**Who it is for**
- A consumer brand sells gifts for desks and wants a small cordless vacuum that looks like a robot's head. People who eat, draw and write at a desk slide it over the mess by hand.
- The face must have two eyes that glow while it runs.
- Volume: 50,000 a year.

**Cleaning**
- Lifts bread crumbs up to 3.5 mm, sugar and eraser dust.
- Covers a strip at least 45 mm wide, whichever way it is pushed.
- Holds 10 g of dirt. The owner empties it and cleans the filter without tools.

**Size and power**
- Within 90 mm across and 75 mm high; 125 g at most.
- Draws 1.9 W in use and runs 1.1 hours on a charge.
- Charges fully within 3 hours from a USB-C phone lead. The plug's grip may be 12.35 x 6.5 mm.

**Use and abuse**
- Indoors, five minutes a day for two years.
- Normal hand force is 10 N downward.
- Survives 100 N of leaning on top and 50 N on the switch.
- The closed dirt container survives a 100 N pull and a 3 N m twist.
- Stays safe if the fan jams while it is left on.
- The battery needs IEC 62133 papers.

**Money and making**
- Factory cost of 5 dollars, for a shop price near 20.
- The maker is a plastics moulder with hand assembly. The tooling budget pays for sideways movement in one mould only, and the assembly line has no soldering bench.

---

**What has to be lifted**

The largest crumb sets the air speed. A 3.5 mm bread crumb of 400 kg/m³, with a drag coefficient of 0.44, floats at √(4 × 9.81 × 0.0035 × 400 / (3 × 0.44 × 1.2)) = 5.9 m/s. I want about 7 m/s in the inlet. A 16 mm inlet has 201 mm², so that is 1.4 l/s. I estimate 230 Pa for inlet, filter and outlet together, still to be measured.

The crumb also needs room. The underside stands 4.2 mm above the desk on bristle tufts, and the inlet's lip ends 4.5 mm below a solid baffle that throws the crumbs outward into the bin.

**Stacking it inside 75 mm**

I stack everything on one vertical axis: dirt cup, filter, fan, then the motor with its shaft down. The alternative is a motor lying down with the fan wheel upright. With dirt and filter taking the first 21.6 mm, a 45 mm wheel with its gaps and a wall brings that to about 70 mm. It fits only near the middle of a rounded head, and the air needs an extra duct to turn into it. The upright stack needs no duct.

The battery cannot stand beside the motor. With its protection board a 14500 cell is 52 mm long, and from the deck at 30.3 mm to the inside of a 75 mm crown there are only about 43 mm. It lies across the front, with the main board behind the motor.

The filter comes before the fan, so the blades stay clean. Its cloth has 1,080 mm² open, which slows the air to 1.3 m/s. Above it is a room 3.2 mm high. Round the 25 mm fan eye that gives 2π × 12.5 × 3.2 = 251 mm², or about 230 after ribs and spokes, still more than the inlet. The exhaust turns down round the fan cover, leaves through six windows in the neck and escapes through the 4.5 mm gap above the cup.

**Fan, motor and cell**

At 9,600 rpm a 45 mm wheel has a tip speed of 22.6 m/s, so ρu² is 613 Pa and I need 0.38 of it. That suits a radial wheel with backward-curved blades; an axial fan of this size would give well under half of it. The fan needs about 0.7 mN m, which is 0.70 W at the shaft. A brushed 130 motor on 3.7 V gives that at about 0.5 A and stalls at 2.9 mN m. A brushless motor would last longer, but it and its driver do not fit a 5 dollar product. The wheel presses directly onto the 2 mm shaft, and the motor's own sintered sleeves are the only bearings.

Motor and eyes take 3.7 × 0.508 = 1.88 W. Running 1.1 hours at 1.9 W needs 2.1 Wh, and a 600 mAh cell holds 2.2 Wh. I buy it with its protection board, thermistor and leads.

**A cup that holds 100 N and opens by hand**

A straight snap that resists a 100 N pull also needs 100 N to open. A screw thread inside the head needs a mould that unscrews. I choose a bayonet: three lugs on the bin turn 18° onto three ledges on the neck. Openings in the cup's floor and the chassis deck let the mould steel through to form them, so neither mould moves sideways.

Under a 100 N pull plus 12 N from the gasket, each lug carries 37 N on 2.3 × 1.45 mm, or 11 MPa; bending at its root, with an arm of 1 mm, gives about 17 MPa. A 3 N m twist puts 33 N on each end stop, over 1.4 mm²: 23 MPa. All three suit ABS, which yields near 40.

The gasket is 3 mm of soft foam squeezed by a third. At about 60 kPa over 200 mm² it pushes with 12 N. A normal 10 N push at the centre and the head's own 1 N make 11 N, so the lugs stay on their ledges only while the foam loses less than 1 N. A harder push closes 0.2 mm of play, and then the neck's legs stand on a ring in the cup. They meet over about 80 mm², so 100 N gives 1.3 MPa. One spring finger clicks behind any of three teeth to keep the cup locked.

**Head and face**

The chassis is one moulding with grey ring, neck, deck, motor pocket and all the posts. Above it come a white band and a dome. I keep the band separate because the charging port and its lamp need the only holes that have to be formed sideways; a plain ring takes the one moving slide that I may have. Round the port is a 12.6 x 6.8 mm flat for the plug's grip.

The visor is tinted polycarbonate, 1.2 mm thick, heat staked into the dome. It traps two translucent light guides that stand above blue LEDs. The LED board sits on chassis posts, so no wire goes to the dome. The button is on the crown, pressed onto a self-locking switch that is staked to the motor cap, and it cuts motor and eyes together.

At 50,000 a year every rigid plastic piece that we make is injection moulded: ABS throughout, except for the visor and light guides. Posts and ribs get 0.7° of draft. The dome is fed through its button hole, which leaves no gate mark on the show surface. The impeller is fed at its centre and then drilled to the shaft's size. Foam and filter cloth are die-cut.

**Wires and building order**

Cell, motor, switch and eyes each end in a plug on the main board, so nothing is soldered in the housing. The board carries the USB-C socket, a 280 mA charger, a 2 A fuse and a cut-out. I expect a blocked fan to draw 1.25 to 1.5 A; above 0.8 A for about a second the motor latches off.

Band, main board and motor go onto the chassis from above, then the motor cap. The impeller is pressed on from below, with an anvil on the shaft's rear end through the cap's roof. Switch, button, cell and eye board follow, and the plugs go in. The dome closes with three long screws from below. The fan cover hides their heads from the owner, the filter snaps over the cover, and the cup twists on. For service, the same screws free the dome without unplugging anything.

**Check against the brief**

- Size: met, 80 mm across and 66.9 mm high with the button out. Mass: met by estimate, 110 g.
- Strip: the bristles span 52 to 56 mm, depending on direction; met. Pickup over that width through one central inlet is to be tested, as is the lifting of 3.5 mm crumbs, sugar and eraser dust.
- Dirt: missed for light crumbs. The bin holds 14 ml up to the inlet's lip, so 10 g needs 0.71 g/ml. Sugar reaches that; bread crumbs do not. At 400 kg/m³, 10 g of them fill 25 ml even without gaps. Before release the bin must become wider and its inlet lip higher, within the 10 mm of width, 8 mm of height and 15 g still free; whether that is enough depends on the density of loose crumbs, still to be weighed. The model still has the 14 ml bin with the lower lip.
- Emptying and filter cleaning without tools: met; the cup turns off with under 0.4 N m and the filter pulls off with 3 to 5 N.
- Power: 1.88 W by calculation, but from estimated fan pressure and motor current; to be measured. Run time: about 1.18 hours on a new cell by calculation, but ageing will soon use up that margin. A cell of higher capacity must replace the 600 mAh one before release, and the charging time be worked out again.
- Charging: about 2.5 hours with the taper at the end, to be tested. The plug's grip fits.
- Normal 10 N push: not yet shown to leave the lugs seated, even when centred. The aged foam's force must be measured, and a firmer gasket chosen if it is under 11 N; off-centre pushes and the bristles are to be tested. 100 N pull: met at the lugs; legs, deck and dome screws are to be tested. 3 N m twist against the stops: met at the lugs, and at the band's four keys (14 MPa) if the hand holds the band. If it holds only the dome, the load goes through one small key and three slim posts: missed, as 83 N on the key's 0.9 mm² is about 90 MPa and the posts are too slim to rely on. Dome and band need more and larger keys, which are not in the model yet; then to be tested.
- 100 N on top: the legs are lightly loaded, but dome, cup floor and bristles are to be tested. 50 N on the switch: to be tested.
- Jammed fan: the cut-out is to be tested. Two years is 61 running hours, which the brushes have yet to prove.
- Battery papers: to be confirmed with the supplier. Glowing eyes: met.
- One sideways mould movement: met. No soldering on the line: met if the boards are bought assembled, and motor, switch, cell and eye board with their leads and plugs on.
- Cost: not costed; parts, moulding and assembly must be added up against the 5 dollars before release. The brushed motor, straight-pull moulds and plugged leads serve it.

Two compromises remain. Besides friction, the lock relies on a single spring finger. The openings in the deck also let some filtered exhaust into the head, which ventilates the motor but takes a little from the fan, and those in the cup's floor let a little blow down at the desk. Neither compromise is proven yet: the finger's life is to be tested, and so is whether the blow scatters dust; if it does, the floor's openings need a cover.

design.py (build123d, millimetres) builds the pieces and their assembly, and ends with product, the parts list, where each made piece names the folder of its shop programs. Its other words: bodies: what moves as one, the first standing still; joins: how the copies of a body hold; joints: a tree, each at 0 in the pose drawn; after: joints that move first; holds_by: the pair that keeps a setting, or hand, or load; lifted: off the floor for this move; stops: copies that meet at the end of a range; followers: pushed along until they touch; cables: drawn only; order: each copy with the way it comes from, and how far; show: about six seconds of the product at work; comes_out: pulls right out; limbs: a latch, tab or flap that bends as part of its piece; carries: the load of its use; yearly: how many are made in a year; spec: the ratings, loads, sizes and flows of such a product; turn: leaves its place by turning; drives: what moves each axis; tools: tool points with their payload. Part 1 of 2:

FILE: design.py
"""Rechargeable desk vacuum with a robot's face. Housing pieces have their origin on the fan's axis, at desk height."""

from math import atan2, cos, degrees, hypot, radians, sin, sqrt, tan

from build123d import *


BODY_R = 40
WALL = 1.2  # inner walls and ribs
DRAFT, PIN_DRAFT = 0.7, 0.55  # posts, ribs and pockets; cored holes
LEAD_IN, ROOT_FILLET = 0.3, 0.4
PAD_CORNER = 1  # foam pads
FRONT = 270  # bearing of the face, from +x
UP = (Align.CENTER, Align.CENTER, Align.MIN)

# Tapping screws 2 mm
SCREW_D, SCREW_HEAD_D, SCREW_HEAD_H = 2, 3.8, 1.66
SHORT_SCREW, LONG_SCREW = 8, 22
PILOT_D, CLEAR_D, BOSS_D = 1.6, 2.3, 4.4

# Tufts
TUFT_RADII, TUFT_ROWS, TUFT_FIRST_ROW = (15, 20.75, 26.5), 8, 18
TUFT_D, TUFT_TIP_D, STRAND_D = 2.4, 3.1, 0.4
TUFT_DEPTH, TUFT_GRIP = 3.5, 0.02
ANCHOR_T, ANCHOR_H = 0.3, 1.2
ANCHOR_L = TUFT_D + 0.1  # the wire is cut 3 long and ploughs 0.3 into each side of the hole; its buried ends are left off

# Dust cup
CUP_Z, CUP_RIM_Z, CUP_FOOT_R, CUP_EDGE, CUP_WALL = 4.2, 18.9, 39.65, 4.5, 1.2
SOLE_R, SOLE_RISE = 28.9, 0.8  # the underside is flat this far, then rises to the edge
FLOOR_Z = CUP_Z + CUP_WALL
INLET_R, INLET_TOP_Z, INLET_FLARE = 8, 12.2, 2.5  # the lip is 4.5 under the baffle, so what passes under the cup reaches the bin
BIN_R, BIN_OUT_R, BIN_RIM_Z, FLOOR_RIB_T = 28.4, 29.7, 15.2, 1
SEAT_IN_R, SEAT_R, SEAT_Z = 32.2, 33.3, 6.2  # the ring that the chassis's legs bear on when a hand pushes

# Bayonet: y runs along the circumference, the lug enters from -y. Nothing stands between the hooks, so every entry leads onto a ledge;
# turned backward, the lugs' tails run under the hooks' tails and push the cup off. The gasket loads the lugs with 12 N, which holds 0.18 N m.
HOOK_ANGLES = (FRONT, FRONT + 120, FRONT + 240)
TWIST, FREE_TURN = 18, 105  # the cup draws off after the first; the tails meet at the second
LUG_Y0, LUG_Y1, LUG_R, LUG_Z, LUG_H = -3.4, 2.2, 31.4, 12, 1.8
LEDGE_R, LEDGE_HALF, HOOK_Z, STOP_H = 29.95, 4.9, 10.3, 2.4
RAMP_L, RAMP_H, TAIL_SLOPE, LUG_TAIL_H, HOOK_TAIL_H = 2.4, 0.8, 0.75, 1.2, 2.6
SEAT_PLAY = 0.2  # the gasket is squeezed by 33% on the ledges and by 40% at most on the seat

# Detent: a finger in a rear window of the neck clicks behind one of three teeth in the cup. It holds 0.1 to 0.2 N m more, whatever the hand's push.
FINGER_ANGLE, FINGER_R, FINGER_T, FINGER_W, FINGER_Z = FRONT + 148, 34.3, 1, 8, 6.6
TOOTH_R, TOOTH_L, TOOTH_W, TOOTH_LAND, TOOTH_Z = 33.6, 2, 1.9, 0.4, 8.2  # it bends the finger by 0.7, under 4 N
TOOTH_FLANK, TOOTH_PAST, DETENT_LEAD_IN = 50, 8, 0.45  # TOOTH_PAST: degrees beyond the finger's middle when locked

# Chassis: ring, neck, legs and deck
RING_Z, BAND_Z, RING_EDGE = 23.4, 26.3, 1
NECK_TOP_R, NECK_MID, NECK_R, WINDOW_Z = 37.1, (34.5, 20.3), 33.4, 18.6
WINDOW_ANGLES = [FRONT + side * a for a in (39, 92, 148) for side in (-1, 1)]
WINDOW_W, WINDOW_CORNER = 19.5, 0.8
LEG_Z, CHAMBER_R, TROUGH_Z = SEAT_Z + SEAT_PLAY, 31.7, 22.4
DECK_UNDER_Z, DECK_Z, DECK_R = 28.9, 30.3, 33.2
SPIGOT_IN_R, SPIGOT_R, SPIGOT_Z, SPIGOT_PLAY = 37.75, 38.75, 28.1, 0.3
KEY_W, PLAY = 3, 0.15
KEY_ANGLES = [FRONT + side * a for a in (90, 135) for side in (-1, 1)]  # they clock the band and carry the twist of the hand that holds it
POCKET_TOP_Z = 39.5
DOME_POST_R, DOME_POST_D, DOME_POST_Z = 26.5, 4.6, 43
FAN_POST_R, FAN_POST_D = 25.6, 4.2  # between the impeller and the filter's catches
CAP_POST_X, CAP_Z = 15.4, 40
FORKS, FORK_GAP, FORK_Z = ((30.2, -5), (-27, 1)), 1.3, 41  # wire guides

# Band
BAND_TOP_Z, BAND_TOP_R, BAND_EDGE = 41.2, 39.6, 0.15
BAND_WALL, BAND_BORE_R, BAND_FLANGE_Z = 1.5, 36.9, 39.9
LAMP_X, LAMP_D = 8.5, 1.6

# Dome, visor and eyes
DOME_R, DOME_CENTRE_Z, DOME_RIM_Z, DOME_STEP_R = 42.3, 24.2, 41.5, 37.7
DOME_IN_R = DOME_R - 1.5
LIP_IN_R, LIP_Z, DOME_BOSS_D = 35.6, 39, 4
VISOR_LEAN, VISOR_OFFSET, VISOR_SEAM = 12.5, 21.9, 0.05
VISOR_IN_R = DOME_R - 1.2
BACKING_R, BURIED_R = VISOR_IN_R - 1.35, DOME_IN_R + 0.1  # the wall behind the visor; where bosses end in either wall
STAKES, STAKE_D, STAKE_HEAD_D, STAKE_HEAD_H, STAKE_PAD_D = ((-21, -22), (0, -20), (21, -22)), 2, 3.6, 1, 4.6
EYE_X, EYE_Y, EYE_D = 11, -28.2, 3.1
EYE_R = hypot(EYE_X, EYE_Y)
DIFFUSER_L, DIFFUSER_W, DIFFUSER_Z, DIFFUSER_FOOT = 6.2, 3.6, 46, (2.4, 1.6)  # the foot ends 0.5 over the LED
EYE_POCKET_WALL = 1

BUTTON_HOLE_D, BUTTON_TOP_Z, BUTTON_PLAY = 15.5, 65.9, 0.3
COLLAR_Z, COLLAR_T = 63.4, 1.1  # the dome's collar is 2.4 deep, so the button's edge is still 1.7 inside it when fully pressed
BUTTON_FLANGE_D, FLANGE_T, FLANGE_PLAY = 17.4, WALL, 0.3  # the flange stays clear of the dome, so the switch latches out
STEM_SOCKET, STEM_GRIP = 2.2, 0.06  # pressed on the switch's stem until the roof stops it, so it cannot tip

# Motor 130, to its data sheet: 37 overall, with a boss of 6.1 at each end and the terminals behind
MOTOR_D, MOTOR_FLATS, MOTOR_L, MOTOR_END_L = 20.1, 15.1, 25, 5
MOTOR_BOSS_D, MOTOR_BOSS_H, SHAFT_D, SHAFT_L = 6.1, 1.6, 2, 9
MOTOR_TAB_X, MOTOR_TAB_H, REAR_BOSS_H = 6.6, 3, 1.5
KNURL_D, KNURL_L, KNURL_RIDGES, KNURL_RIDGE_W = 2.1, 4, 12, 0.15
MOTOR_TOP_Z, SHAFT_TIP_Z = DECK_Z + MOTOR_L, DECK_Z - SHAFT_L
MOTOR_PAD, MOTOR_PAD_SQUEEZE = (11, 3.2, 2), 0.5  # a strip each side of the rear bearing
MOTOR_PAD_Y = 5
CAP_ROOF_Z = MOTOR_TOP_Z + MOTOR_PAD[2] - MOTOR_PAD_SQUEEZE
CAP_TOP_Z, CAP_EAR_T, CAP_EAR_W, CAP_ROOM = CAP_ROOF_Z + 1.3, 1.3, 6, 0.3
CAP_OPEN_Y, TAB_HOLE = 4.5, (2.2, 4)

# Flat self-locking switch
SWITCH_W, SWITCH_L, SWITCH_BASE, SWITCH_HEAD_D, SWITCH_H = 12, 18, 1.2, 10, 3.4
STEM_D, STEM_OUT, STROKE, LATCHED = 4, 7.6, 1.8, 1
SWITCH_PEG_Y, SWITCH_PEG_D, SWITCH_PEG_HEAD = 7, 1.6, (2.8, 0.6)
SWITCH_TAG_X, SWITCH_TAG_L = 3.5, 2.5
STEM_TOP_Z, FLANGE_Z = CAP_TOP_Z + STEM_OUT - LATCHED, COLLAR_Z - FLANGE_PLAY - LATCHED

# Impeller, turning anticlockwise seen from above
FAN_R, FAN_H, FAN_GAP, BLADES, BLADE_T = 22.5, 5.5, 0.8, 9, 1.1
BLADE_ARC = ((9, 0), (15.5, -30), (21.8, -50))  # radius and bearing
HUB_D, HUB_BORE = 5, SHAFT_D  # the plain shaft centres it and the knurl cuts into it
HUB_END_Z, HUB_VENT_D, DRILL_POINT = SHAFT_TIP_Z - 1.1, 1.2, 118  # the bore's floor stops on the shaft's tip and sets the fan's height
SHAFT_CHAMFER = 0.2
HUB_FLOOR_Z = SHAFT_TIP_Z + SHAFT_CHAMFER / tan(radians(DRILL_POINT / 2))
FAN_TOP_Z = DECK_Z - MOTOR_BOSS_H - FAN_GAP
FAN_Z = FAN_TOP_Z - FAN_H

# Fan cover and filter
COVER_R, GRILLE_R, GRILLE_RINGS, SPOKES, COVER_RIB_H = 28.35, 12.5, (4, 8.3), 6, 1.4
COVER_TOP_Z = FAN_Z - FAN_GAP
COVER_Z = COVER_TOP_Z - WALL
PLENUM_H = 3.2  # from cloth to cover: 230 mm2 round the fan's eye, more than the inlet's 200
FRAME_R, FRAME_IN_R, SEAL_R, FRAME_Z = 29.7, 22.3, 23.35, COVER_Z - PLENUM_H
BEAD, CATCH_W, ARM_L, ARM_GAP = 0.5, 4, 12, 1.2  # each arm springs aside under 1.6 N, and 3 to 5 N pulls the filter off
BAFFLE_R, SPOKE_W, GRIP_X, GRIP = 9.5, 1.5, 21.6, (14, 7.5)
CLOTH_R, CLOTH_IN_R, CLOTH_FLAT_X, CLOTH_T, WELD_W = 24.2, 8, 20.7, 0.5, 1.5
FRAME_TOP_Z = COVER_TOP_Z + 1.7
GASKET_R, GASKET_IN_R, GASKET_T = 29.6, 26.2, 3  # soft foam, 60 kPa when the bin's rim squeezes it by a third

# Cell 14500
CELL_D, CELL_L, CELL_Y, SADDLE_X, SADDLE_Z = 14.3, 52, -16.4, 17, 35.5
CELL_PAD, CELL_PAD_SQUEEZE = (24, 8, 1.5), 0.5
SADDLE_PLAY, CELL_STOP_L, CELL_STOP_Y = 0.3, 3, (-14.2, -11.7)  # the pad alone lifts the cell against the dome's ribs
CELL_Z = DECK_Z + CELL_PAD[2] - CELL_PAD_SQUEEZE + CELL_D / 2

# Boards
BOARD_T, BOARD_HOLE_D = 1, 2.2
MAIN_Z, MAIN_R, MAIN_HALF, MAIN_Y, MAIN_REST_Y = 33, 38, 19.5, 12.5, 20.5
MAIN_SCREWS = ((-13, 26.5), (13, 26.5))
MAIN_PILOT_Z = MAIN_Z + BOARD_T - SHORT_SCREW - 0.8
EYE_BOARD_Z, EYE_BOARD_R, EYE_BOARD_HALF, EYE_BOARD_Y = 42, 34, 18.5, -23.9  # it stands on the chassis, so no lead goes to the dome
EYE_SCREWS = ((-15.3, -26.6), (15.3, -26.6))
EYE_WIRES, WIRE_HOLE_D = ((-8.4, -25.6), (-4.8, -25.6)), 0.6
MAIN_TOP_Z, EYE_BOARD_TOP_Z = MAIN_Z + BOARD_T, EYE_BOARD_Z + BOARD_T

# USB Type-C receptacle: shell 8.94 x 3.2, mouth 8.34 x 2.56, tongue 6.69 x 0.7
USB_W, USB_H, USB_L, USB_SHEET, USB_TONGUE, USB_Y = 8.94, 3.2, 6.8, 0.3, (6.69, 0.7), 35.4
USB_LEGS, USB_LEG_SLOT = [(x, y) for x in (-4.32, 4.32) for y in (-3, 0.8)], (1.2, 0.6)
USB_PLUG_FACE = (12.6, 6.8)  # room for the plug's overmould
USB_Z = MAIN_TOP_Z + USB_H / 2

# JST PH and ZH headers: pitch, depth, height, offset of the body from the pins, hole
PH, ZH = (2, 4.5, 6, -0.55, 0.75), (1.5, 3.5, 4.5, -0.45, 0.73)
HEADER_Y, HEADER_WALL, PLUG_PROUD = 16.5, 0.5, 2
HEADERS = {"eyes": (-14.5, 2, ZH), "switch": (-7.5, 2, ZH), "motor": (1, 2, PH), "cell": (11.5, 3, PH)}  # x, poles, series


def polar(r, angle):
    return r * cos(radians(angle)), r * sin(radians(angle))


def lean(height, angle=DRAFT):
    return height * tan(radians(angle))


def on_sphere(sphere_r, r):
    """Height of a sphere about the dome's centre, r from the axis."""
    return DOME_CENTRE_Z + sqrt(sphere_r**2 - r**2)


def across_sphere(sphere_r, z):
    return sqrt(sphere_r**2 - (z - DOME_CENTRE_Z) ** 2)


DOME_POSTS = [polar(DOME_POST_R, a) for a in HOOK_ANGLES]
FAN_POST_ANGLES = [a + 60 for a in HOOK_ANGLES]
FAN_POSTS = [polar(FAN_POST_R, a) for a in FAN_POST_ANGLES]
CAP_POSTS = [(-CAP_POST_X, 0), (CAP_POST_X, 0)]
ROWS = [Rot(0, 0, TUFT_FIRST_ROW + row * 360 / TUFT_ROWS) for row in range(TUFT_ROWS)]
TUFTS = [row * Pos(r, 0) for row in ROWS for r in TUFT_RADII]
EYES = [Pos(x, EYE_Y) * Rot(0, 0, degrees(atan2(EYE_Y, x))) for x in (-EYE_X, EYE_X)]
HOOKS = [Rot(0, 0, a) for a in HOOK_ANGLES]
TEETH = [Rot(0, 0, FINGER_ANGLE + TOOTH_PAST + a - FRONT) for a in HOOK_ANGLES]


def profile(*corners, plane=Plane.XZ):
    """A section from corners (u, z) or (u, z, fillet radius)."""
    with BuildSketch(plane) as section:
        Polygon(*[c[:2] for c in corners], align=None)
        for u, z, radius in (c for c in corners if len(c) == 3):
            fillet(section.vertices().sort_by_distance((u, z))[0], radius)
    return section.sketch


def post(at, d, root_z, tip_z, foot=0):
    """A drafted round post, d across at its tip, with a fillet of radius `foot` at its root."""
    root_r = d / 2 + lean(abs(tip_z - root_z))
    sunk_z = root_z + (-0.1 if tip_z > root_z else 0.1)
    root = [(0, sunk_z), (root_r + foot + 0.1, sunk_z), (root_r + foot + 0.1, root_z), (root_r, root_z, foot)] if foot else [(0, root_z), (root_r, root_z)]
    with BuildPart(mode=Mode.PRIVATE) as solid:
        revolve(profile(*root, (d / 2, tip_z), (0, tip_z)), Axis.Z)
    return Pos(*at) * solid.part


def bore(at, d, mouth_z, end_z, draft=0, lead_in=LEAD_IN):
    """A hole, d across behind the lead-in at its mouth."""
    throat_z = mouth_z + (lead_in if end_z > mouth_z else -lead_in)
    with BuildPart(mode=Mode.PRIVATE) as solid:
        revolve(profile((0, mouth_z), (d / 2 + lead_in, mouth_z), (d / 2, throat_z), (d / 2 - lean(abs(end_z - throat_z), draft), end_z), (0, end_z)), Axis.Z)
    return Pos(*at) * solid.part


def pilot(at, mouth_z, end_z):
    """The cored hole for a tapping screw."""
    return bore(at, PILOT_D, mouth_z, end_z, PIN_DRAFT)


def rib(at, size_x, size_y, root_z, tip_z):
    """A drafted rib, of that size at its tip."""
    grow = 2 * lean(abs(tip_z - root_z))
    with BuildPart(mode=Mode.PRIVATE) as solid:
        with BuildSketch(Plane.XY.offset(root_z)):
            Rectangle(size_x + grow, size_y + grow)
        extrude(amount=abs(tip_z - root_z), dir=(0, 0, 1 if tip_z > root_z else -1), taper=DRAFT)
    return Pos(*at) * solid.part


def arc_block(radial, side):
    """The part of a ring of section `radial` that lies at +x within the outline `side` (y, z)."""
    with BuildPart(mode=Mode.PRIVATE) as solid:
        revolve(profile(*radial), Axis.Z)
        extrude(profile(*side, plane=Plane.YZ), BODY_R, dir=(1, 0, 0), mode=Mode.INTERSECT)
    return solid.part


def can_outline(grow, z):
    """The motor's section, grown all round."""
    with BuildSketch(Plane.XY.offset(z)) as outline:
        Circle(MOTOR_D / 2 + grow)
        Rectangle(2 * MOTOR_D, MOTOR_FLATS + 2 * grow, mode=Mode.INTERSECT)
    return outline.sketch


def ball(sphere_r, from_z=DOME_CENTRE_Z):
    """A sphere about the dome's centre, from a height upward."""
    with BuildPart(mode=Mode.PRIVATE) as solid:
        with BuildSketch(Plane.XZ):
            with Locations((0, DOME_CENTRE_Z)):
                Circle(sphere_r)
            with Locations((0, from_z)):
                Rectangle(2 * sphere_r, 2 * sphere_r, align=(Align.MIN, Align.MIN), mode=Mode.INTERSECT)
        revolve(axis=Axis.Z)
    return solid.part


def face_shell(inner_r, outer_r, offset):
    """A spherical shell above the dome's rim, in front of the leaning plane that bounds the visor."""
    normal = Vector(0, -cos(radians(VISOR_LEAN)), sin(radians(VISOR_LEAN)))
    with BuildPart(mode=Mode.PRIVATE) as shell:
        add(ball(outer_r, DOME_RIM_Z))
        add(ball(inner_r), mode=Mode.SUBTRACT)
        split(bisect_by=Plane(Vector(0, 0, DOME_CENTRE_Z) + normal * offset, z_dir=normal), keep=Keep.TOP)
    return shell.part


def stake_seat_z(at):
    return on_sphere(BACKING_R, hypot(*at) + STAKE_PAD_D / 2) - 0.5


def stud_end(at, d, head, seat_z, way, staked):
    """A heat-staked head on its seat, or the plain stud of the same volume that it is formed from."""
    head_r, head_h = head[0] / 2, head[1]
    with BuildPart(mode=Mode.PRIVATE) as formed:
        revolve(profile((0, seat_z), (head_r, seat_z), (head_r, seat_z + way * head_h, 0.6 * head_h), (0, seat_z + way * head_h)), Axis.Z)
    if staked:
        return Pos(*at) * formed.part
    with BuildPart(mode=Mode.PRIVATE) as stud:
        with BuildSketch(Plane.XY.offset(seat_z)) as section:
            Circle(d / 2)
        extrude(amount=way * formed.part.volume / section.sketch.area)
    return Pos(*at) * stud.part


def pin_places(poles, series):
    return [(k - (poles - 1) / 2) * series[0] for k in range(poles)]


def lug_opening():
    """The way through the cup's floor for the steel that forms a lug's underside."""
    top = LUG_Z + RAMP_H + 0.3
    return arc_block([(BIN_OUT_R - 0.2, CUP_Z), (LUG_R + 0.7, CUP_Z), (LUG_R + 0.2, top), (BIN_OUT_R - 0.05, top)],
                     [(LUG_Y0 - 0.7, CUP_Z), (LUG_Y1 + 0.7, CUP_Z), (LUG_Y1 + 0.2, top), (LUG_Y0 - 0.2, LUG_Z + 0.3)])


def detent_tooth():
    """It stands on the cup's floor at +x and points at the axis."""
    land, half, back_r = TOOTH_LAND / 2, TOOTH_W / 2, TOOTH_R + TOOTH_L
    flank_r = TOOTH_R + (half - land) * tan(radians(TOOTH_FLANK))
    with BuildPart(mode=Mode.PRIVATE) as tooth:
        with BuildSketch(Plane.XY.offset(FLOOR_Z)):
            Polygon((TOOTH_R, -land), (flank_r, -half), (back_r, -half), (back_r, half), (flank_r, half), (TOOTH_R, land), align=None)
        extrude(amount=TOOTH_Z - FLOOR_Z, taper=PIN_DRAFT)
        extrude(profile((TOOTH_R, TOOTH_Z - DETENT_LEAD_IN), (TOOTH_R + DETENT_LEAD_IN, TOOTH_Z), (TOOTH_R, TOOTH_Z)), TOOTH_W, both=True, mode=Mode.SUBTRACT)
    return tooth.part


def make_dust_cup():
    lug_top = LUG_Z + LUG_H
    lug = arc_block([(BIN_R + 0.5, LUG_Z), (LUG_R, LUG_Z), (LUG_R, lug_top - LEAD_IN), (LUG_R - LEAD_IN, lug_top), (BIN_R + 0.5, lug_top)],
                    [(LUG_Y0, LUG_Z), (LUG_Y1 - RAMP_L, LUG_Z), (LUG_Y1, LUG_Z + RAMP_H), (LUG_Y1, lug_top),
                     (LUG_Y0 + LUG_TAIL_H / TAIL_SLOPE, lug_top), (LUG_Y0, lug_top - LUG_TAIL_H)])
    rib_from, rib_to = INLET_R + WALL / 2 + 0.3, TUFT_RADII[-1]
    floor_rib = rib(((rib_from + rib_to) / 2, 0), rib_to - rib_from, FLOOR_RIB_T, FLOOR_Z, CUP_Z + TUFT_DEPTH + WALL)
    bin_lean, tube_lean = lean(BIN_RIM_Z - FLOOR_Z), lean(INLET_TOP_Z - CUP_Z)
    with BuildPart() as cup:
        revolve(profile(
            (INLET_R + tube_lean, CUP_Z, INLET_FLARE), (SOLE_R, CUP_Z), (CUP_FOOT_R, CUP_Z + SOLE_RISE, CUP_EDGE), (BODY_R, CUP_RIM_Z),
            (BODY_R - CUP_WALL + 0.2, CUP_RIM_Z), (CUP_FOOT_R - CUP_WALL - 0.1, FLOOR_Z + SOLE_RISE, CUP_EDGE - CUP_WALL),
            (BIN_OUT_R + bin_lean, FLOOR_Z + 0.1), (BIN_OUT_R, BIN_RIM_Z - LEAD_IN), (BIN_OUT_R - LEAD_IN, BIN_RIM_Z), (BIN_R, BIN_RIM_Z), (BIN_R - bin_lean, FLOOR_Z),
            (INLET_R + WALL + tube_lean, FLOOR_Z, INLET_FLARE - WALL), (INLET_R + WALL, INLET_TOP_Z, LEAD_IN), (INLET_R, INLET_TOP_Z)), Axis.Z)
        revolve(profile((SEAT_IN_R - 0.1, FLOOR_Z), (SEAT_R + 0.1, FLOOR_Z), (SEAT_R, SEAT_Z), (SEAT_IN_R, SEAT_Z)), Axis.Z)
        add([row * floor_rib for row in ROWS])  # they carry the hand's push from the bin's wall to the tufts
        with Locations(*TUFTS):
            add(post((0, 0), BOSS_D, FLOOR_Z, CUP_Z + TUFT_DEPTH + WALL))
            add(bore((0, 0), TUFT_D, CUP_Z, CUP_Z + TUFT_DEPTH), mode=Mode.SUBTRACT)
        add([hook * lug_opening() for hook in HOOKS], mode=Mode.SUBTRACT)
        add([hook * lug for hook in HOOKS])
        add([place * detent_tooth() for place in TEETH])
    return cup.part


def make_tuft():
    root_r, tip_r = (TUFT_D - STRAND_D) / 2 - 0.02, (TUFT_TIP_D - STRAND_D) / 2
    with BuildPart() as tuft:
        with Locations((0, 0, CUP_Z)):
            Cylinder((TUFT_D + TUFT_GRIP) / 2, TUFT_DEPTH, align=UP)
        for share, count in ((0, 1), (0.5, 6), (1, 13)):
            for k in range(count):
                root, tip = (Vector(*polar(share * r, 360 * k / count), z) for r, z in ((root_r, CUP_Z), (tip_r, 0)))
                with BuildSketch(Plane(root)):
                    Circle(STRAND_D / 2)
                extrude(amount=(tip - root).length, dir=(tip - root).normalized())
        with Locations((0, 0, CUP_Z + TUFT_DEPTH / 2)):
            Box(2 * TUFT_D, ANCHOR_T, ANCHOR_H, mode=Mode.SUBTRACT)  # the fold round the anchor
    return tuft.part


def make_tuft_anchor():
    with BuildPart() as anchor:
        with Locations((0, 0, CUP_Z + TUFT_DEPTH / 2)):
            Box(ANCHOR_L, ANCHOR_T, ANCHOR_H)
    return anchor.part


def ledge_opening():
    """The way through the deck for the steel that forms a ledge's top; it also vents the motor's room."""
    low, tail_z = LUG_Z - RAMP_H - 0.1, HOOK_Z + HOOK_TAIL_H + 0.4
    return arc_block([(LEDGE_R - 0.2, low), (CHAMBER_R + 0.05, low), (CHAMBER_R + 0.25, DECK_Z), (LEDGE_R - 0.8, DECK_Z)],
                     [(-LEDGE_HALF - 0.15, low), (LUG_Y1 - 0.7, low), (LEDGE_HALF + 0.15, tail_z), (LEDGE_HALF + 0.7, DECK_Z), (-LEDGE_HALF - 0.7, DECK_Z)])


def detent_finger():
    """It hangs from the neck at +x, outside the legs, and springs toward the axis."""
    root_z, inner_r, half = WINDOW_Z + 2.4, FINGER_R - FINGER_T, FINGER_W / 2
    grow = lean(root_z - FINGER_Z, PIN_DRAFT)
    with BuildPart(mode=Mode.PRIVATE) as finger:
        add(arc_block([(inner_r, FINGER_Z), (FINGER_R - DETENT_LEAD_IN, FINGER_Z), (FINGER_R, FINGER_Z + DETENT_LEAD_IN), (FINGER_R + grow, root_z), (inner_r - grow, root_z)],
                      [(-half, FINGER_Z), (half, FINGER_Z), (half + grow, root_z), (-half - grow, root_z)]))
        upright = finger.edges().filter_by(lambda edge: edge.length > WINDOW_Z - FINGER_Z and abs(edge.center().Y) > half)
        fillet(upright.sort_by(Axis.X)[-2:], LEAD_IN)  # the edges that the teeth ride over
    return finger.part


def make_chassis():
    half, foot = WINDOW_W / 2, WINDOW_W / 2 + lean(WINDOW_Z - LEG_Z, 1.5)
    window = profile((-foot, LEG_Z), (foot, LEG_Z), (half, WINDOW_Z, WINDOW_CORNER), (-half, WINDOW_Z, WINDOW_CORNER), plane=Plane.YZ)
    hook = arc_block([(LEDGE_R + LEAD_IN, HOOK_Z), (CHAMBER_R + 0.5, HOOK_Z), (CHAMBER_R + 0.5, LUG_Z + STOP_H), (LEDGE_R, LUG_Z + STOP_H), (LEDGE_R, HOOK_Z + LEAD_IN)],
                     [(-LEDGE_HALF, HOOK_Z), (LEDGE_HALF - HOOK_TAIL_H / TAIL_SLOPE, HOOK_Z), (LEDGE_HALF, HOOK_Z + HOOK_TAIL_H), (LEDGE_HALF, LUG_Z + STOP_H),
                      (LUG_Y1, LUG_Z + STOP_H), (LUG_Y1, LUG_Z), (-LEDGE_HALF + RAMP_L, LUG_Z), (-LEDGE_HALF, LUG_Z - RAMP_H)])
    foot_r = CHAMBER_R + lean(HOOK_Z - LEG_Z)
    flange_z, pocket_h = RING_Z + 1.4, POCKET_TOP_Z - DECK_Z
    with BuildPart() as chassis:
        with BuildSketch(Plane.XZ) as section:
            with BuildLine():
                ThreePointArc((NECK_R, WINDOW_Z), NECK_MID, (NECK_TOP_R, RING_Z))
                Polyline((NECK_TOP_R, RING_Z), (BODY_R - 0.1, RING_Z), (BODY_R, BAND_Z), (SPIGOT_R, BAND_Z), (SPIGOT_R, SPIGOT_Z - LEAD_IN),
                         (SPIGOT_R - LEAD_IN, SPIGOT_Z), (SPIGOT_IN_R, SPIGOT_Z), (SPIGOT_IN_R - 0.05, flange_z), (NECK_TOP_R - 0.6, flange_z),
                         (DECK_R + 1.3, TROUGH_Z), (DECK_R + 0.1, TROUGH_Z), (DECK_R, DECK_Z), (0, DECK_Z), (0, DECK_UNDER_Z),
                         (CHAMBER_R - lean(DECK_UNDER_Z - HOOK_Z), DECK_UNDER_Z), (foot_r, LEG_Z + LEAD_IN), (foot_r + LEAD_IN, LEG_Z),
                         (NECK_R - 0.25, LEG_Z), (NECK_R, WINDOW_Z))
            make_face()
            fillet(section.vertices().sort_by_distance((BODY_R, RING_Z))[0], RING_EDGE)
        revolve(axis=Axis.Z)
        for angle in WINDOW_ANGLES:
            extrude(Rot(0, 0, angle) * window, BODY_R, dir=(*polar(1, angle), 0), mode=Mode.SUBTRACT)
        add([place * ledge_opening() for place in HOOKS], mode=Mode.SUBTRACT)
        add([place * hook for place in HOOKS])
        add(Rot(0, 0, FINGER_ANGLE) * detent_finger())
        with Locations(*[Rot(0, 0, a) * Pos(SPIGOT_R, 0, BAND_Z) for a in KEY_ANGLES]):
            Box(4, KEY_W + 2 * PLAY, SPIGOT_Z - BAND_Z, align=UP, mode=Mode.SUBTRACT)  # takes the band's keys

        # Motor pocket, with the posts for its cap
        extrude(can_outline(WALL + PLAY + lean(pocket_h), DECK_Z), pocket_h, taper=DRAFT)
        add([post(at, BOSS_D, DECK_Z, CAP_Z, ROOT_FILLET) for at in CAP_POSTS])
        add(rib((0, 0), 2 * CAP_POST_X, 1, DECK_Z, POCKET_TOP_Z - 2))
        extrude(can_outline(0.1, DECK_Z), pocket_h, taper=-DRAFT, mode=Mode.SUBTRACT)
        extrude(can_outline(PLAY + LEAD_IN, POCKET_TOP_Z), 1, dir=(0, 0, -1), taper=25, mode=Mode.SUBTRACT)
        add(bore((0, 0), MOTOR_BOSS_D + 0.1, DECK_Z, DECK_UNDER_Z), mode=Mode.SUBTRACT)
        add([pilot(at, CAP_Z, DECK_Z + 2) for at in CAP_POSTS], mode=Mode.SUBTRACT)

        # Cell cradle and wire guides
        with BuildPart() as saddles:
            add([rib((x, CELL_Y - 1), WALL, CELL_D + 4, DECK_Z, SADDLE_Z) for x in (-SADDLE_X, SADDLE_X)])
            with Locations((0, CELL_Y, CELL_Z - SADDLE_PLAY)):
                Cylinder(CELL_D / 2 + PLAY, CELL_L, rotation=(0, 90, 0), mode=Mode.SUBTRACT)
        add([rib((side * (CELL_L / 2 + 0.4 + CELL_STOP_L / 2), y), CELL_STOP_L, WALL, DECK_Z, SADDLE_Z) for side in (-1, 1) for y in CELL_STOP_Y])
        add([rib((x + side * (FORK_GAP + WALL + 0.3) / 2, y), WALL, 3, DECK_Z, FORK_Z) for x, y in FORKS for side in (-1, 1)])

        # Rest, side guides and bosses for the main board
        add(rib((0, MAIN_REST_Y), 2 * MAIN_HALF + 1, WALL, DECK_Z, MAIN_Z))
        add([rib((side * (MAIN_HALF + 0.25 + WALL / 2), MAIN_REST_Y), WALL, 5, DECK_Z, MAIN_TOP_Z + 1) for side in (-1, 1)])
        add([post(at, BOSS_D, DECK_Z, MAIN_Z, ROOT_FILLET) for at in MAIN_SCREWS])
        for x, y in MAIN_SCREWS:  # the bosses go on under the deck, tied to the wall
            add(post((x, y), BOSS_D, DECK_UNDER_Z, MAIN_PILOT_Z - WALL))
            add(Rot(0, 0, degrees(atan2(y, x))) * rib((CHAMBER_R - 0.5, 0), 2, 3, DECK_UNDER_Z, MAIN_PILOT_Z - WALL))
        add([pilot(at, MAIN_Z, MAIN_PILOT_Z) for at in MAIN_SCREWS], mode=Mode.SUBTRACT)

        # Posts up to the eye board and the dome, and down to the fan cover
        add([post(at, BOSS_D, DECK_Z, EYE_BOARD_Z) for at in EYE_SCREWS])
        add([pilot(at, EYE_BOARD_Z, DECK_Z + 2) for at in EYE_SCREWS], mode=Mode.SUBTRACT)
        add([post(at, DOME_POST_D, DECK_Z, DOME_POST_Z) for at in DOME_POSTS])
        add([bore(at, CLEAR_D + 0.2, DECK_UNDER_Z, DOME_POST_Z, PIN_DRAFT, LEAD_IN / 2) for at in DOME_POSTS], mode=Mode.SUBTRACT)
        add([post(at, FAN_POST_D, DECK_UNDER_Z, COVER_TOP_Z, ROOT_FILLET) for at in FAN_POSTS])
        add([pilot(at, COVER_TOP_Z, DECK_UNDER_Z) for at in FAN_POSTS], mode=Mode.SUBTRACT)
    return chassis.part


def port_opening(length):
    """The charging port, the flat round it for the plug, and the lamp's hole, at the back of the band."""
    with BuildPart(mode=Mode.PRIVATE) as opening:
        with BuildSketch(Plane.XZ.offset(-BAND_BORE_R)):
            with Locations((0, USB_Z)):
                SlotOverall(USB_W + 0.6, USB_H + 0.6)
            with Locations((LAMP_X, MAIN_TOP_Z + LAMP_D / 2)):
                Circle(LAMP_D / 2)
        extrude(amount=-length)
        with BuildSketch(Plane.XZ.offset(-(USB_Y + USB_L / 2 + 0.25))):
            with Locations((0, USB_Z)):
                SlotOverall(*USB_PLUG_FACE)
        extrude(amount=-length)
    return opening.part


def make_band():
    rebate_r, rebate_z = SPIGOT_R + SPIGOT_PLAY, SPIGOT_Z + 0.2
    with BuildPart() as band:
        revolve(profile(
            (rebate_r, BAND_Z), (BODY_R, BAND_Z), (BAND_TOP_R, BAND_TOP_Z - BAND_EDGE), (BAND_TOP_R - BAND_EDGE, BAND_TOP_Z),
            (BAND_BORE_R + LEAD_IN, BAND_TOP_Z), (BAND_BORE_R, BAND_TOP_Z - LEAD_IN), (BAND_BORE_R, BAND_FLANGE_Z),
            (BAND_TOP_R - BAND_WALL, BAND_FLANGE_Z), (BODY_R - BAND_WALL - 0.15, rebate_z), (rebate_r - 0.05, rebate_z)), Axis.Z)
        add([Rot(0, 0, a) * rib((SPIGOT_R - 0.2, 0), 1.4, KEY_W, BAND_FLANGE_Z, BAND_Z + 0.2) for a in KEY_ANGLES])  # keys for the chassis
        with Locations((BAND_BORE_R, 0, BAND_FLANGE_Z)):
            Box(2.2, KEY_W, 1, align=UP)  # key for the dome
        add(port_opening(4), mode=Mode.SUBTRACT)
    return band.part


def eye_pockets(wall=0):
    """The rooms that key and carry the diffusers, open toward the visor; with a wall, their outsides."""
    grow = 2 * (PLAY + wall)
    with BuildPart(mode=Mode.PRIVATE) as pockets:
        with BuildSketch(Plane.XY.offset(DIFFUSER_Z - wall)):
            with Locations(*EYES):
                SlotOverall(DIFFUSER_L + grow, DIFFUSER_W + grow, rotation=90)
        extrude(amount=12, taper=-DRAFT)
    return pockets.part


def make_dome():
    hole_r, lip_r = BUTTON_HOLE_D / 2, BAND_BORE_R - PLAY
    collar_r = hole_r + COLLAR_T
    crown, rim = (hole_r, on_sphere(DOME_R, hole_r)), (across_sphere(DOME_R, DOME_RIM_Z), DOME_RIM_Z)
    inner_top, inner_foot = (collar_r + 0.05, on_sphere(DOME_IN_R, collar_r + 0.05)), (LIP_IN_R, on_sphere(DOME_IN_R, LIP_IN_R))
    with BuildPart() as dome:
        with BuildSketch(Plane.XZ):
            with BuildLine():
                RadiusArc(crown, rim, DOME_R)
                Polyline(rim, (DOME_STEP_R, DOME_RIM_Z), (DOME_STEP_R, BAND_TOP_Z), (lip_r, BAND_TOP_Z), (lip_r - 0.05, LIP_Z + LEAD_IN),
                         (lip_r - LEAD_IN, LIP_Z), (LIP_IN_R + 0.1, LIP_Z), inner_foot)
                RadiusArc(inner_top, inner_foot, DOME_IN_R)
                Polyline(inner_top, (collar_r, COLLAR_Z), (hole_r + LEAD_IN, COLLAR_Z), (hole_r, COLLAR_Z + LEAD_IN), crown)
            make_face()
        revolve(axis=Axis.Z)
        add(face_shell(BACKING_R, BURIED_R, VISOR_OFFSET - 1.4))  # the wall behind the visor
        add(face_shell(VISOR_IN_R, DOME_R + 1, VISOR_OFFSET - VISOR_SEAM), mode=Mode.SUBTRACT)
        with Locations((BAND_BORE_R - 1, 0, LIP_Z)):
            Box(2, KEY_W + 2 * PLAY, BAND_TOP_Z - LIP_Z, align=UP, mode=Mode.SUBTRACT)  # takes the band's key

        # Screw bosses, stake pads, pockets for the diffusers and the ribs that keep the cell down
        with BuildPart() as inside:
            add([rib((x, CELL_Y), 1, 6, BUTTON_TOP_Z, CELL_Z + CELL_D / 2 - 1) for x in (-SADDLE_X, SADDLE_X)])
            with Locations((0, CELL_Y, CELL_Z)):
                Cylinder(CELL_D / 2, CELL_L, rotation=(0, 90, 0), mode=Mode.SUBTRACT)
            add([post(at, DOME_BOSS_D, BUTTON_TOP_Z, DOME_POST_Z) for at in DOME_POSTS])
            add(eye_pockets(EYE_POCKET_WALL))
            add([post(at, STAKE_PAD_D, BUTTON_TOP_Z, stake_seat_z(at)) for at in STAKES])
            add(ball(BURIED_R), mode=Mode.INTERSECT)
        for at in DOME_POSTS:
            floor_r = (BACKING_R if at[1] < 0 else DOME_IN_R) + 0.3  # cored into the wall, against sinks
            add(pilot(at, DOME_POST_Z, BUTTON_TOP_Z) & ball(floor_r), mode=Mode.SUBTRACT)
        for at in STAKES:
            with Locations((*at, stake_seat_z(at))):
                Cylinder(STAKE_D / 2 + 0.12, 10, align=UP, mode=Mode.SUBTRACT)
        add(eye_pockets(), mode=Mode.SUBTRACT)
        with BuildSketch(Plane.XY.offset(DIFFUSER_Z)):
            with Locations(*EYES):
                Circle(DIFFUSER_FOOT[0] / 2 + 0.2)
        extrude(amount=-EYE_POCKET_WALL, mode=Mode.SUBTRACT)
    return dome.part


def make_visor(staked=True):
    with BuildPart() as visor:
        add(face_shell(VISOR_IN_R, DOME_R, VISOR_OFFSET))
        for at in STAKES:
            add(post(at, STAKE_D, on_sphere(DOME_R, hypot(*at) - STAKE_D), stake_seat_z(at)) & ball(DOME_R - 0.3))
            add(stud_end(at, STAKE_D, (STAKE_HEAD_D, STAKE_HEAD_H), stake_seat_z(at), -1, staked))
        with BuildSketch(Plane.XY.offset(DIFFUSER_Z)):
            with Locations(*EYES):
                Circle(EYE_D / 2 + 0.1)
        extrude(amount=12, mode=Mode.SUBTRACT)
    return visor.part


def make_eye_diffuser():
    """A light guide over its LED, shut in its pocket by the visor; +x points away from the fan's axis."""
    seat = Pos(-EYE_R, 0, -DIFFUSER_Z)
    with BuildPart() as diffuser:
        with BuildSketch():
            SlotOverall(DIFFUSER_L, DIFFUSER_W, rotation=90)
        extrude(amount=12, taper=DRAFT)
        add(seat * ball(VISOR_IN_R - PLAY), mode=Mode.INTERSECT)
        Cylinder(EYE_D / 2, 12, align=UP)
        add(seat * ball(DOME_R), mode=Mode.INTERSECT)
        add(post((0, 0), DIFFUSER_FOOT[0], 0, -DIFFUSER_FOOT[1]))
    return diffuser.part


def make_button():
    r, foot_z, socket_z = BUTTON_HOLE_D / 2 - BUTTON_PLAY, FLANGE_Z - FLANGE_T, STEM_TOP_Z - STEM_SOCKET
    socket_r, boss_r = (STEM_D - STEM_GRIP) / 2, STEM_D / 2 + 0.9
    with BuildPart() as button:
        revolve(profile(
            (0, BUTTON_TOP_Z), (r - 0.05, BUTTON_TOP_Z, 0.4), (r, FLANGE_Z), (BUTTON_FLANGE_D / 2, FLANGE_Z), (BUTTON_FLANGE_D / 2, foot_z),
            (r - WALL, foot_z), (r - WALL - 0.05, STEM_TOP_Z, LEAD_IN), (boss_r + 0.05, STEM_TOP_Z, LEAD_IN), (boss_r, socket_z),
            (socket_r + LEAD_IN, socket_z), (socket_r, socket_z + LEAD_IN), (socket_r, STEM_TOP_Z), (0, STEM_TOP_Z)), Axis.Z)
    return button.part


def cap_opening():
    """The cap's back is open from its foot to its roof: it drops over a motor whose leads are already on, and the motor cools there.
    Its closed front shields the cell."""
    foot_y = CAP_OPEN_Y - lean(CAP_ROOF_Z - CAP_Z, 1.5)
    with BuildPart(mode=Mode.PRIVATE) as opening:
        extrude(profile((foot_y, CAP_Z), (MOTOR_D, CAP_Z), (MOTOR_D, CAP_ROOF_Z), (CAP_OPEN_Y, CAP_ROOF_Z, 0.8), plane=Plane.YZ), MOTOR_D, both=True)
    return opening.part


def cap_roof_holes():
    """Room for both terminals, and the way for the anvil that backs the shaft while the impeller is pressed on."""
    with BuildPart(mode=Mode.PRIVATE) as holes:
        with BuildSketch(Plane.XY.offset(CAP_ROOF_Z)):
            with PolarLocations(MOTOR_TAB_X, 2):
                RectangleRounded(*TAB_HOLE, 0.6)
        extrude(amount=CAP_TOP_Z - CAP_ROOF_Z, taper=3)
        add(bore((0, 0), MOTOR_BOSS_D + 0.2, CAP_ROOF_Z, CAP_TOP_Z))
    return holes.part


def make_motor_cap(staked=True):
    height = CAP_TOP_Z - CAP_Z
    with BuildPart() as cap:
        extrude(can_outline(CAP_ROOM + WALL, CAP_Z), height, taper=DRAFT)
        fillet(cap.faces().sort_by(Axis.Z)[-1].edges(), 0.6)
        with BuildSketch(Plane.XY.offset(CAP_Z)):
            SlotCenterToCenter(2 * CAP_POST_X, CAP_EAR_W)
        extrude(amount=CAP_EAR_T, taper=2)
        extrude(can_outline(CAP_ROOM, CAP_Z), CAP_ROOF_Z - CAP_Z, taper=DRAFT, mode=Mode.SUBTRACT)
        extrude(can_outline(CAP_ROOM + LEAD_IN, CAP_Z), 1, taper=25, mode=Mode.SUBTRACT)
        add([cap_opening(), cap_roof_holes()], mode=Mode.SUBTRACT)
        with BuildSketch(Plane.XY.offset(CAP_Z)):
            with Locations(*CAP_POSTS):
                Circle(CLEAR_D / 2)
        extrude(amount=height, mode=Mode.SUBTRACT)
        for y in (-SWITCH_PEG_Y, SWITCH_PEG_Y):
            add(post((0, y), SWITCH_PEG_D, CAP_TOP_Z, CAP_TOP_Z + SWITCH_BASE))
            add(stud_end((0, y), SWITCH_PEG_D, SWITCH_PEG_HEAD, CAP_TOP_Z + SWITCH_BASE, 1, staked))
    return cap.part


def make_impeller():
    plate_z, bore_r, vent_r = FAN_TOP_Z - WALL, HUB_BORE / 2, HUB_VENT_D / 2
    vent_z = HUB_FLOOR_Z - (bore_r - vent_r) / tan(radians(DRILL_POINT / 2))
    with BuildPart(mode=Mode.PRIVATE) as blade:
        with BuildSketch(Plane.XY.offset(plate_z)):
            SlotArc(Edge.make_three_point_arc(*[polar(*point) for point in BLADE_ARC]), BLADE_T)
        extrude(amount=plate_z - FAN_Z, dir=(0, 0, -1), taper=DRAFT)
    with BuildPart() as impeller:
        revolve(profile((bore_r + LEAD_IN, FAN_TOP_Z), (FAN_R, FAN_TOP_Z), (FAN_R, plate_z), (HUB_D / 2 + 0.1, plate_z, 1.2), (HUB_D / 2, HUB_END_Z, 0.6),
                        (vent_r, HUB_END_Z), (vent_r, vent_z), (bore_r, HUB_FLOOR_Z), (bore_r, FAN_TOP_Z - LEAD_IN)), Axis.Z)
        with PolarLocations(0, BLADES):
            add(blade.part)
    return impeller.part


def make_fan_cover():
    rib_end, hub_ring = FRAME_IN_R - 1, GRILLE_RINGS[0]
    with BuildPart() as cover:
        revolve(profile((GRILLE_R, COVER_TOP_Z), (COVER_R, COVER_TOP_Z), (COVER_R, COVER_Z), (GRILLE_R, COVER_Z, 0.6)), Axis.Z)
        with BuildSketch(Plane.XY.offset(COVER_Z)):  # finger guard
            for r in sorted(GRILLE_RINGS, reverse=True):
                Circle(r + WALL / 2)
                Circle(r - WALL / 2, mode=Mode.SUBTRACT)
            with PolarLocations(GRILLE_RINGS[0], SPOKES):
                Rectangle(GRILLE_R - 1, WALL, align=(Align.MIN, Align.CENTER))
        extrude(amount=WALL)
        with BuildSketch(Plane.XY.offset(COVER_Z)):  # guards the impeller's hub
            Circle(hub_ring + WALL / 2)
            Circle(hub_ring - WALL / 2, mode=Mode.SUBTRACT)
        extrude(amount=-COVER_RIB_H)
        with PolarLocations((hub_ring + rib_end) / 2, SPOKES):  # stiffen the grille
            add(rib((0, 0), rib_end - hub_ring, 1.1, COVER_Z, COVER_Z - COVER_RIB_H))
        with BuildSketch(Plane.XY.offset(COVER_TOP_Z)):  # cheeks that locate it on the posts
            for angle in FAN_POST_ANGLES:
                with Locations(polar(FAN_POST_R, angle)):
                    Rectangle(2.6, FAN_POST_D + 2.6, rotation=angle)
                    Circle(FAN_POST_D / 2 + 0.12, mode=Mode.SUBTRACT)
        extrude(amount=1.5)
        add([bore(at, CLEAR_D, COVER_TOP_Z, COVER_Z) for at in FAN_POSTS], mode=Mode.SUBTRACT)
    return cover.part


def catch_slot():
    """Frees a length of the filter's rim as a spring arm, and lets the steel through that forms its catch; the gasket closes it."""
    rim_r, half, top = COVER_R + PLAY, ARM_L / 2, COVER_TOP_Z + BEAD + 0.1
    behind = arc_block([(rim_r - 1.1, FRAME_Z), (rim_r + 0.15, FRAME_Z), (rim_r + 0.09, top), (rim_r - 0.9, top)],
                       [(-half - 0.1, FRAME_Z), (half + ARM_GAP / 2, FRAME_Z), (half + ARM_GAP / 2, top), (-half, top)])
    free_end = arc_block([(rim_r - 1.1, FRAME_Z), (FRAME_R + 1, FRAME_Z), (FRAME_R + 1, FRAME_TOP_Z), (rim_r - 0.85, FRAME_TOP_Z)],
                         [(half - 0.1, FRAME_Z), (half + ARM_GAP + 0.1, FRAME_Z), (half + ARM_GAP, FRAME_TOP_Z), (half, FRAME_TOP_Z)])
    return behind + free_end

def make_filter_frame():
    """Snaps over the fan cover's edge at any angle: its sealing ring bears inside the cover's screws, whose heads lie in an open channel.
    Its catches are ramped both ways, so two opposite tabs pull it off squarely for cleaning."""
    plate_z, rim_r, bead_r, half = FRAME_Z + WALL, COVER_R + PLAY, COVER_R - BEAD, ARM_L / 2
    catch = arc_block([(rim_r + 0.3, COVER_TOP_Z - PLAY - 0.3), (rim_r + 0.3, FRAME_TOP_Z), (rim_r, FRAME_TOP_Z), (bead_r, COVER_TOP_Z + BEAD + 0.2), (bead_r, COVER_TOP_Z + BEAD)],
                      [(half - 0.2 - CATCH_W, COVER_Z), (half - 0.2, COVER_Z), (half - 0.2, FRAME_TOP_Z), (half - 0.2 - CATCH_W, FRAME_TOP_Z)])
    with BuildPart() as frame:
        revolve(profile(
            (FRAME_IN_R, FRAME_Z), (GASKET_R, FRAME_Z), (FRAME_R, FRAME_TOP_Z), (rim_r + 0.1, FRAME_TOP_Z), (rim_r, COVER_Z), (rim_r - 0.03, plate_z),
            (SEAL_R + 0.03, plate_z), (SEAL_R, COVER_Z), (FRAME_IN_R + 0.05, COVER_Z)), Axis.Z)
        add([hook * catch_slot() for hook in HOOKS], mode=Mode.SUBTRACT)
        add([hook * catch for hook in HOOKS])
        with BuildSketch(Plane.XY.offset(FRAME_Z)):
            Circle(FRAME_IN_R + 0.5)
            Rectangle(2 * (CLOTH_FLAT_X - WELD_W), 2 * FRAME_R, mode=Mode.SUBTRACT)  # leaves a land at each tab
            Circle(BAFFLE_R)  # throws the crumbs outward
            with PolarLocations(0, SPOKES):  # back the cloth against the suction
                Rectangle(FRAME_IN_R + 0.5, SPOKE_W, align=(Align.MIN, Align.CENTER))
        extrude(amount=WALL)
        add(post((0, 0), 2 * (CLOTH_IN_R - PLAY), FRAME_Z, FRAME_Z - CLOTH_T))  # centres the cloth
        add([rib((x, 0), WALL, GRIP[0], FRAME_Z, FRAME_Z - GRIP[1]) for x in (-GRIP_X, GRIP_X)])
    return frame.part


def make_filter_cloth():
    with BuildPart() as cloth:
        with BuildSketch():
            Circle(CLOTH_R)
            Rectangle(2 * CLOTH_FLAT_X, 2 * CLOTH_R + 1, mode=Mode.INTERSECT)
            Circle(CLOTH_IN_R, mode=Mode.SUBTRACT)
        extrude(amount=CLOTH_T)
    return cloth.part


def make_cup_gasket():
    with BuildPart() as gasket:
        Cylinder(GASKET_R, GASKET_T, align=UP)
        Cylinder(GASKET_IN_R, GASKET_T, align=UP, mode=Mode.SUBTRACT)
    return gasket.part


def foam_pad(length, width, thickness):
    with BuildPart() as pad:
        with BuildSketch():
            RectangleRounded(length, width, PAD_CORNER)
        extrude(amount=thickness)
    return pad.part


def make_motor_pad():
    return foam_pad(*MOTOR_PAD)


def make_cell_pad():
    return foam_pad(*CELL_PAD)


def main_board_outline():
    with BuildSketch() as outline:
        Circle(MAIN_R)
        with Locations((0, MAIN_Y)):
            Rectangle(2 * MAIN_HALF, MAIN_R, align=(Align.CENTER, Align.MIN), mode=Mode.INTERSECT)
        fillet(outline.vertices().filter_by(lambda v: abs(v.X) > 1), 1)
    return outline.sketch


def make_main_board():
    with BuildPart() as board:
        with BuildSketch():
            add(main_board_outline())
            with Locations(*MAIN_SCREWS):
                Circle(BOARD_HOLE_D / 2, mode=Mode.SUBTRACT)
            with Locations(*[(x, USB_Y + y) for x, y in USB_LEGS]):
                SlotOverall(*USB_LEG_SLOT, rotation=90, mode=Mode.SUBTRACT)
            for x, poles, series in HEADERS.values():
                with Locations(*[(x + dx, HEADER_Y) for dx in pin_places(poles, series)]):
                    Circle(series[4] / 2, mode=Mode.SUBTRACT)
        extrude(amount=BOARD_T)
    return board.part


def eye_board_outline():
    with BuildSketch() as outline:
        Circle(EYE_BOARD_R)
        with Locations((0, EYE_BOARD_Y)):
            Rectangle(2 * EYE_BOARD_HALF, EYE_BOARD_R, align=(Align.CENTER, Align.MAX), mode=Mode.INTERSECT)
        fillet(outline.vertices().filter_by(lambda v: abs(v.X) > 1), 1)
        with Locations((0, EYE_BOARD_Y)):  # the chassis's front post pilots it
            SlotCenterPoint((0, 0), (0, -DOME_POST_R - EYE_BOARD_Y), DOME_POST_D + 2 * PLAY, mode=Mode.SUBTRACT)
    return outline.sketch


def make_eye_board():
    with BuildPart() as board:
        with BuildSketch():
            add(eye_board_outline())
            with Locations(*EYE_SCREWS):
                Circle(BOARD_HOLE_D / 2, mode=Mode.SUBTRACT)
            with Locations(*EYE_WIRES):
                Circle(WIRE_HOLE_D / 2, mode=Mode.SUBTRACT)
        extrude(amount=BOARD_T)
    return board.part


# Bought pieces


def make_motor():
    """Front face on z = 0, shaft toward +z."""
    can_l = MOTOR_L - MOTOR_END_L
    with BuildPart() as motor:
        extrude(can_outline(0, 0), -can_l)
        fillet(motor.faces().sort_by(Axis.Z)[-1].edges(), 0.9)
        extrude(can_outline(-0.5, -can_l), -MOTOR_END_L)  # brush cap
        with Locations((0, 0, 0), (0, 0, -MOTOR_L - REAR_BOSS_H)):
            Cylinder(MOTOR_BOSS_D / 2, MOTOR_BOSS_H, align=UP)  # sintered sleeve bearings
        Cylinder(SHAFT_D / 2 + 0.02, 3 * MOTOR_L, mode=Mode.SUBTRACT)
        with Locations(*[(x, 0, -MOTOR_L - MOTOR_TAB_H) for x in (-MOTOR_TAB_X, MOTOR_TAB_X)]):
            Box(0.4, 2, MOTOR_TAB_H, align=UP)  # terminals
    return motor.part


def make_motor_shaft():
    inside = MOTOR_L + REAR_BOSS_H  # its rear end shows in the rear bearing
    with BuildPart() as shaft:
        with Locations((0, 0, -inside)):
            Cylinder(SHAFT_D / 2, SHAFT_L + inside, align=UP)
        chamfer(shaft.edges().group_by(Axis.Z)[-1], SHAFT_CHAMFER)
        with BuildSketch(Plane.XY.offset(SHAFT_L - 1)):  # straight knurl
            with PolarLocations(KNURL_D / 2, KNURL_RIDGES):
                Rectangle(0.3, KNURL_RIDGE_W, align=(Align.MAX, Align.CENTER))
        extrude(amount=-KNURL_L)
    return shaft.part


def make_cell():
    with BuildPart() as cell:
        Cylinder(CELL_D / 2, CELL_L, rotation=(0, 90, 0))
        fillet(cell.edges().filter_by(GeomType.CIRCLE), 0.8)
    return cell.part


def make_switch():
    with BuildPart() as switch:
        with BuildSketch():
            RectangleRounded(SWITCH_W, SWITCH_L, 1)
            with Locations((0, -SWITCH_PEG_Y), (0, SWITCH_PEG_Y)):
                Circle(SWITCH_PEG_D / 2 + 0.1, mode=Mode.SUBTRACT)
        extrude(amount=SWITCH_BASE)
        Cylinder(SWITCH_HEAD_D / 2, SWITCH_H, align=UP)
        with Locations((0, 0, 0.5)):
            Cylinder(STEM_D / 2 + 0.6, STROKE + 0.6, align=UP, mode=Mode.SUBTRACT)
            Cylinder(STEM_D / 2 + 0.05, SWITCH_H, align=UP, mode=Mode.SUBTRACT)
        with Locations(*[(x, SWITCH_L / 2, SWITCH_BASE / 2) for x in (-SWITCH_TAG_X, SWITCH_TAG_X)]):
            Box(1.8, 2 * SWITCH_TAG_L, 0.3)  # solder tags
    return switch.part


def make_switch_stem():
    foot_z = 0.5 + STROKE
    with BuildPart() as stem:
        with Locations((0, 0, foot_z)):
            Cylinder(STEM_D / 2 + 0.5, 0.6, align=UP)
            Cylinder(STEM_D / 2, STEM_OUT - foot_z, align=UP)
        chamfer(stem.edges().group_by(Axis.Z)[-1], 0.2)
    return stem.part


def make_usb_socket():
    mouth = Plane.XZ.offset(-USB_L / 2).shift_origin((0, USB_L / 2, USB_H / 2))
    with BuildPart() as socket:
        with BuildSketch(mouth):
            SlotOverall(USB_W, USB_H)
        extrude(amount=USB_L)
        with BuildSketch(mouth):
            SlotOverall(USB_W - 2 * USB_SHEET, USB_H - 2 * USB_SHEET - 0.04)
        extrude(amount=6.2, mode=Mode.SUBTRACT)
        with BuildSketch(mouth.offset(1.3)):
            Rectangle(*USB_TONGUE)
        extrude(amount=5)
        with Locations(*[(x, y, -0.9) for x, y in USB_LEGS]):
            Box(USB_SHEET - 0.02, 0.8, 0.9 + USB_H / 2, align=UP)
    return socket.part


def header(poles, series):
    pitch, depth, height, offset, hole_d = series
    width = (poles + 1) * pitch
    with BuildPart() as socket:
        with Locations((0, offset, 0)):
            Box(width, depth, height, align=UP)
        with Locations((0, offset, 1.5)):
            Box(width - 2 * HEADER_WALL, depth - 2 * HEADER_WALL, height, align=UP, mode=Mode.SUBTRACT)
        with Locations((0, offset + depth / 2, 1.5)):
            Box(pitch, 2 * HEADER_WALL + 0.2, height, align=UP, mode=Mode.SUBTRACT)  # keyway
        with Locations(*[(x, 0, -2.6) for x in pin_places(poles, series)]):
            Cylinder(hole_d / 2 - 0.08, height + 1.6, align=UP)
    return socket.part


def plug(poles, series):
    pitch, depth, height, offset, hole_d = series
    width = (poles + 1) * pitch
    with BuildPart() as housing:
        with Locations((0, offset, 1.5)):
            Box(width - 2 * HEADER_WALL, depth - 2 * HEADER_WALL, height + PLUG_PROUD - 1.5, align=UP)
        with Locations((0, offset + depth / 2 - HEADER_WALL, 1.5)):
            Box(pitch - 0.2, 2 * HEADER_WALL, height + PLUG_PROUD - 1.5, align=UP)  # key
        with Locations((0, offset, height + PLUG_PROUD - 0.8)):
            Box(width, depth - 2 * HEADER_WALL, 0.8, align=UP)  # grip
        with Locations(*[(x, 0, 1.5) for x in pin_places(poles, series)]):
            Cylinder(hole_d / 2 - 0.08, height - 2.4, align=UP, mode=Mode.SUBTRACT)
    return housing.part


def screw(length):
    """Pan head with a cross recess; the bearing face on z = 0, the point toward -z."""
    r, head_r = SCREW_D / 2, SCREW_HEAD_D / 2
    with BuildPart() as part:
        revolve(profile((0, -length), (0.2, -length), (r, 1.6 - length), (r, 0), (head_r, 0), (head_r, SCREW_HEAD_H, 0.8), (0, SCREW_HEAD_H)), Axis.Z)
        with BuildSketch(Plane.XY.offset(SCREW_HEAD_H)):
            Rectangle(2, 0.5)
            Rectangle(0.5, 2)
        extrude(amount=-1, mode=Mode.SUBTRACT)
    return part.part


def make_cell_header():
    return header(*HEADERS["cell"][1:])


def make_cell_plug():
    return plug(*HEADERS["cell"][1:])


def make_motor_header():
    return header(*HEADERS["motor"][1:])


def make_motor_plug():
    return plug(*HEADERS["motor"][1:])


def make_signal_header():
    return header(*HEADERS["eyes"][1:])


def make_signal_plug():
    return plug(*HEADERS["eyes"][1:])


def make_screw():
    return screw(SHORT_SCREW)


def make_dome_screw():
    return screw(LONG_SCREW)


def header_place(name):
    return Pos(HEADERS[name][0], HEADER_Y, MAIN_TOP_Z)


def plug_entry(name, pole):
    """Where a wire enters its plug, from above."""
    x, poles, series = HEADERS[name]
    return x + pin_places(poles, series)[pole], HEADER_Y, MAIN_TOP_Z + series[2] + PLUG_PROUD
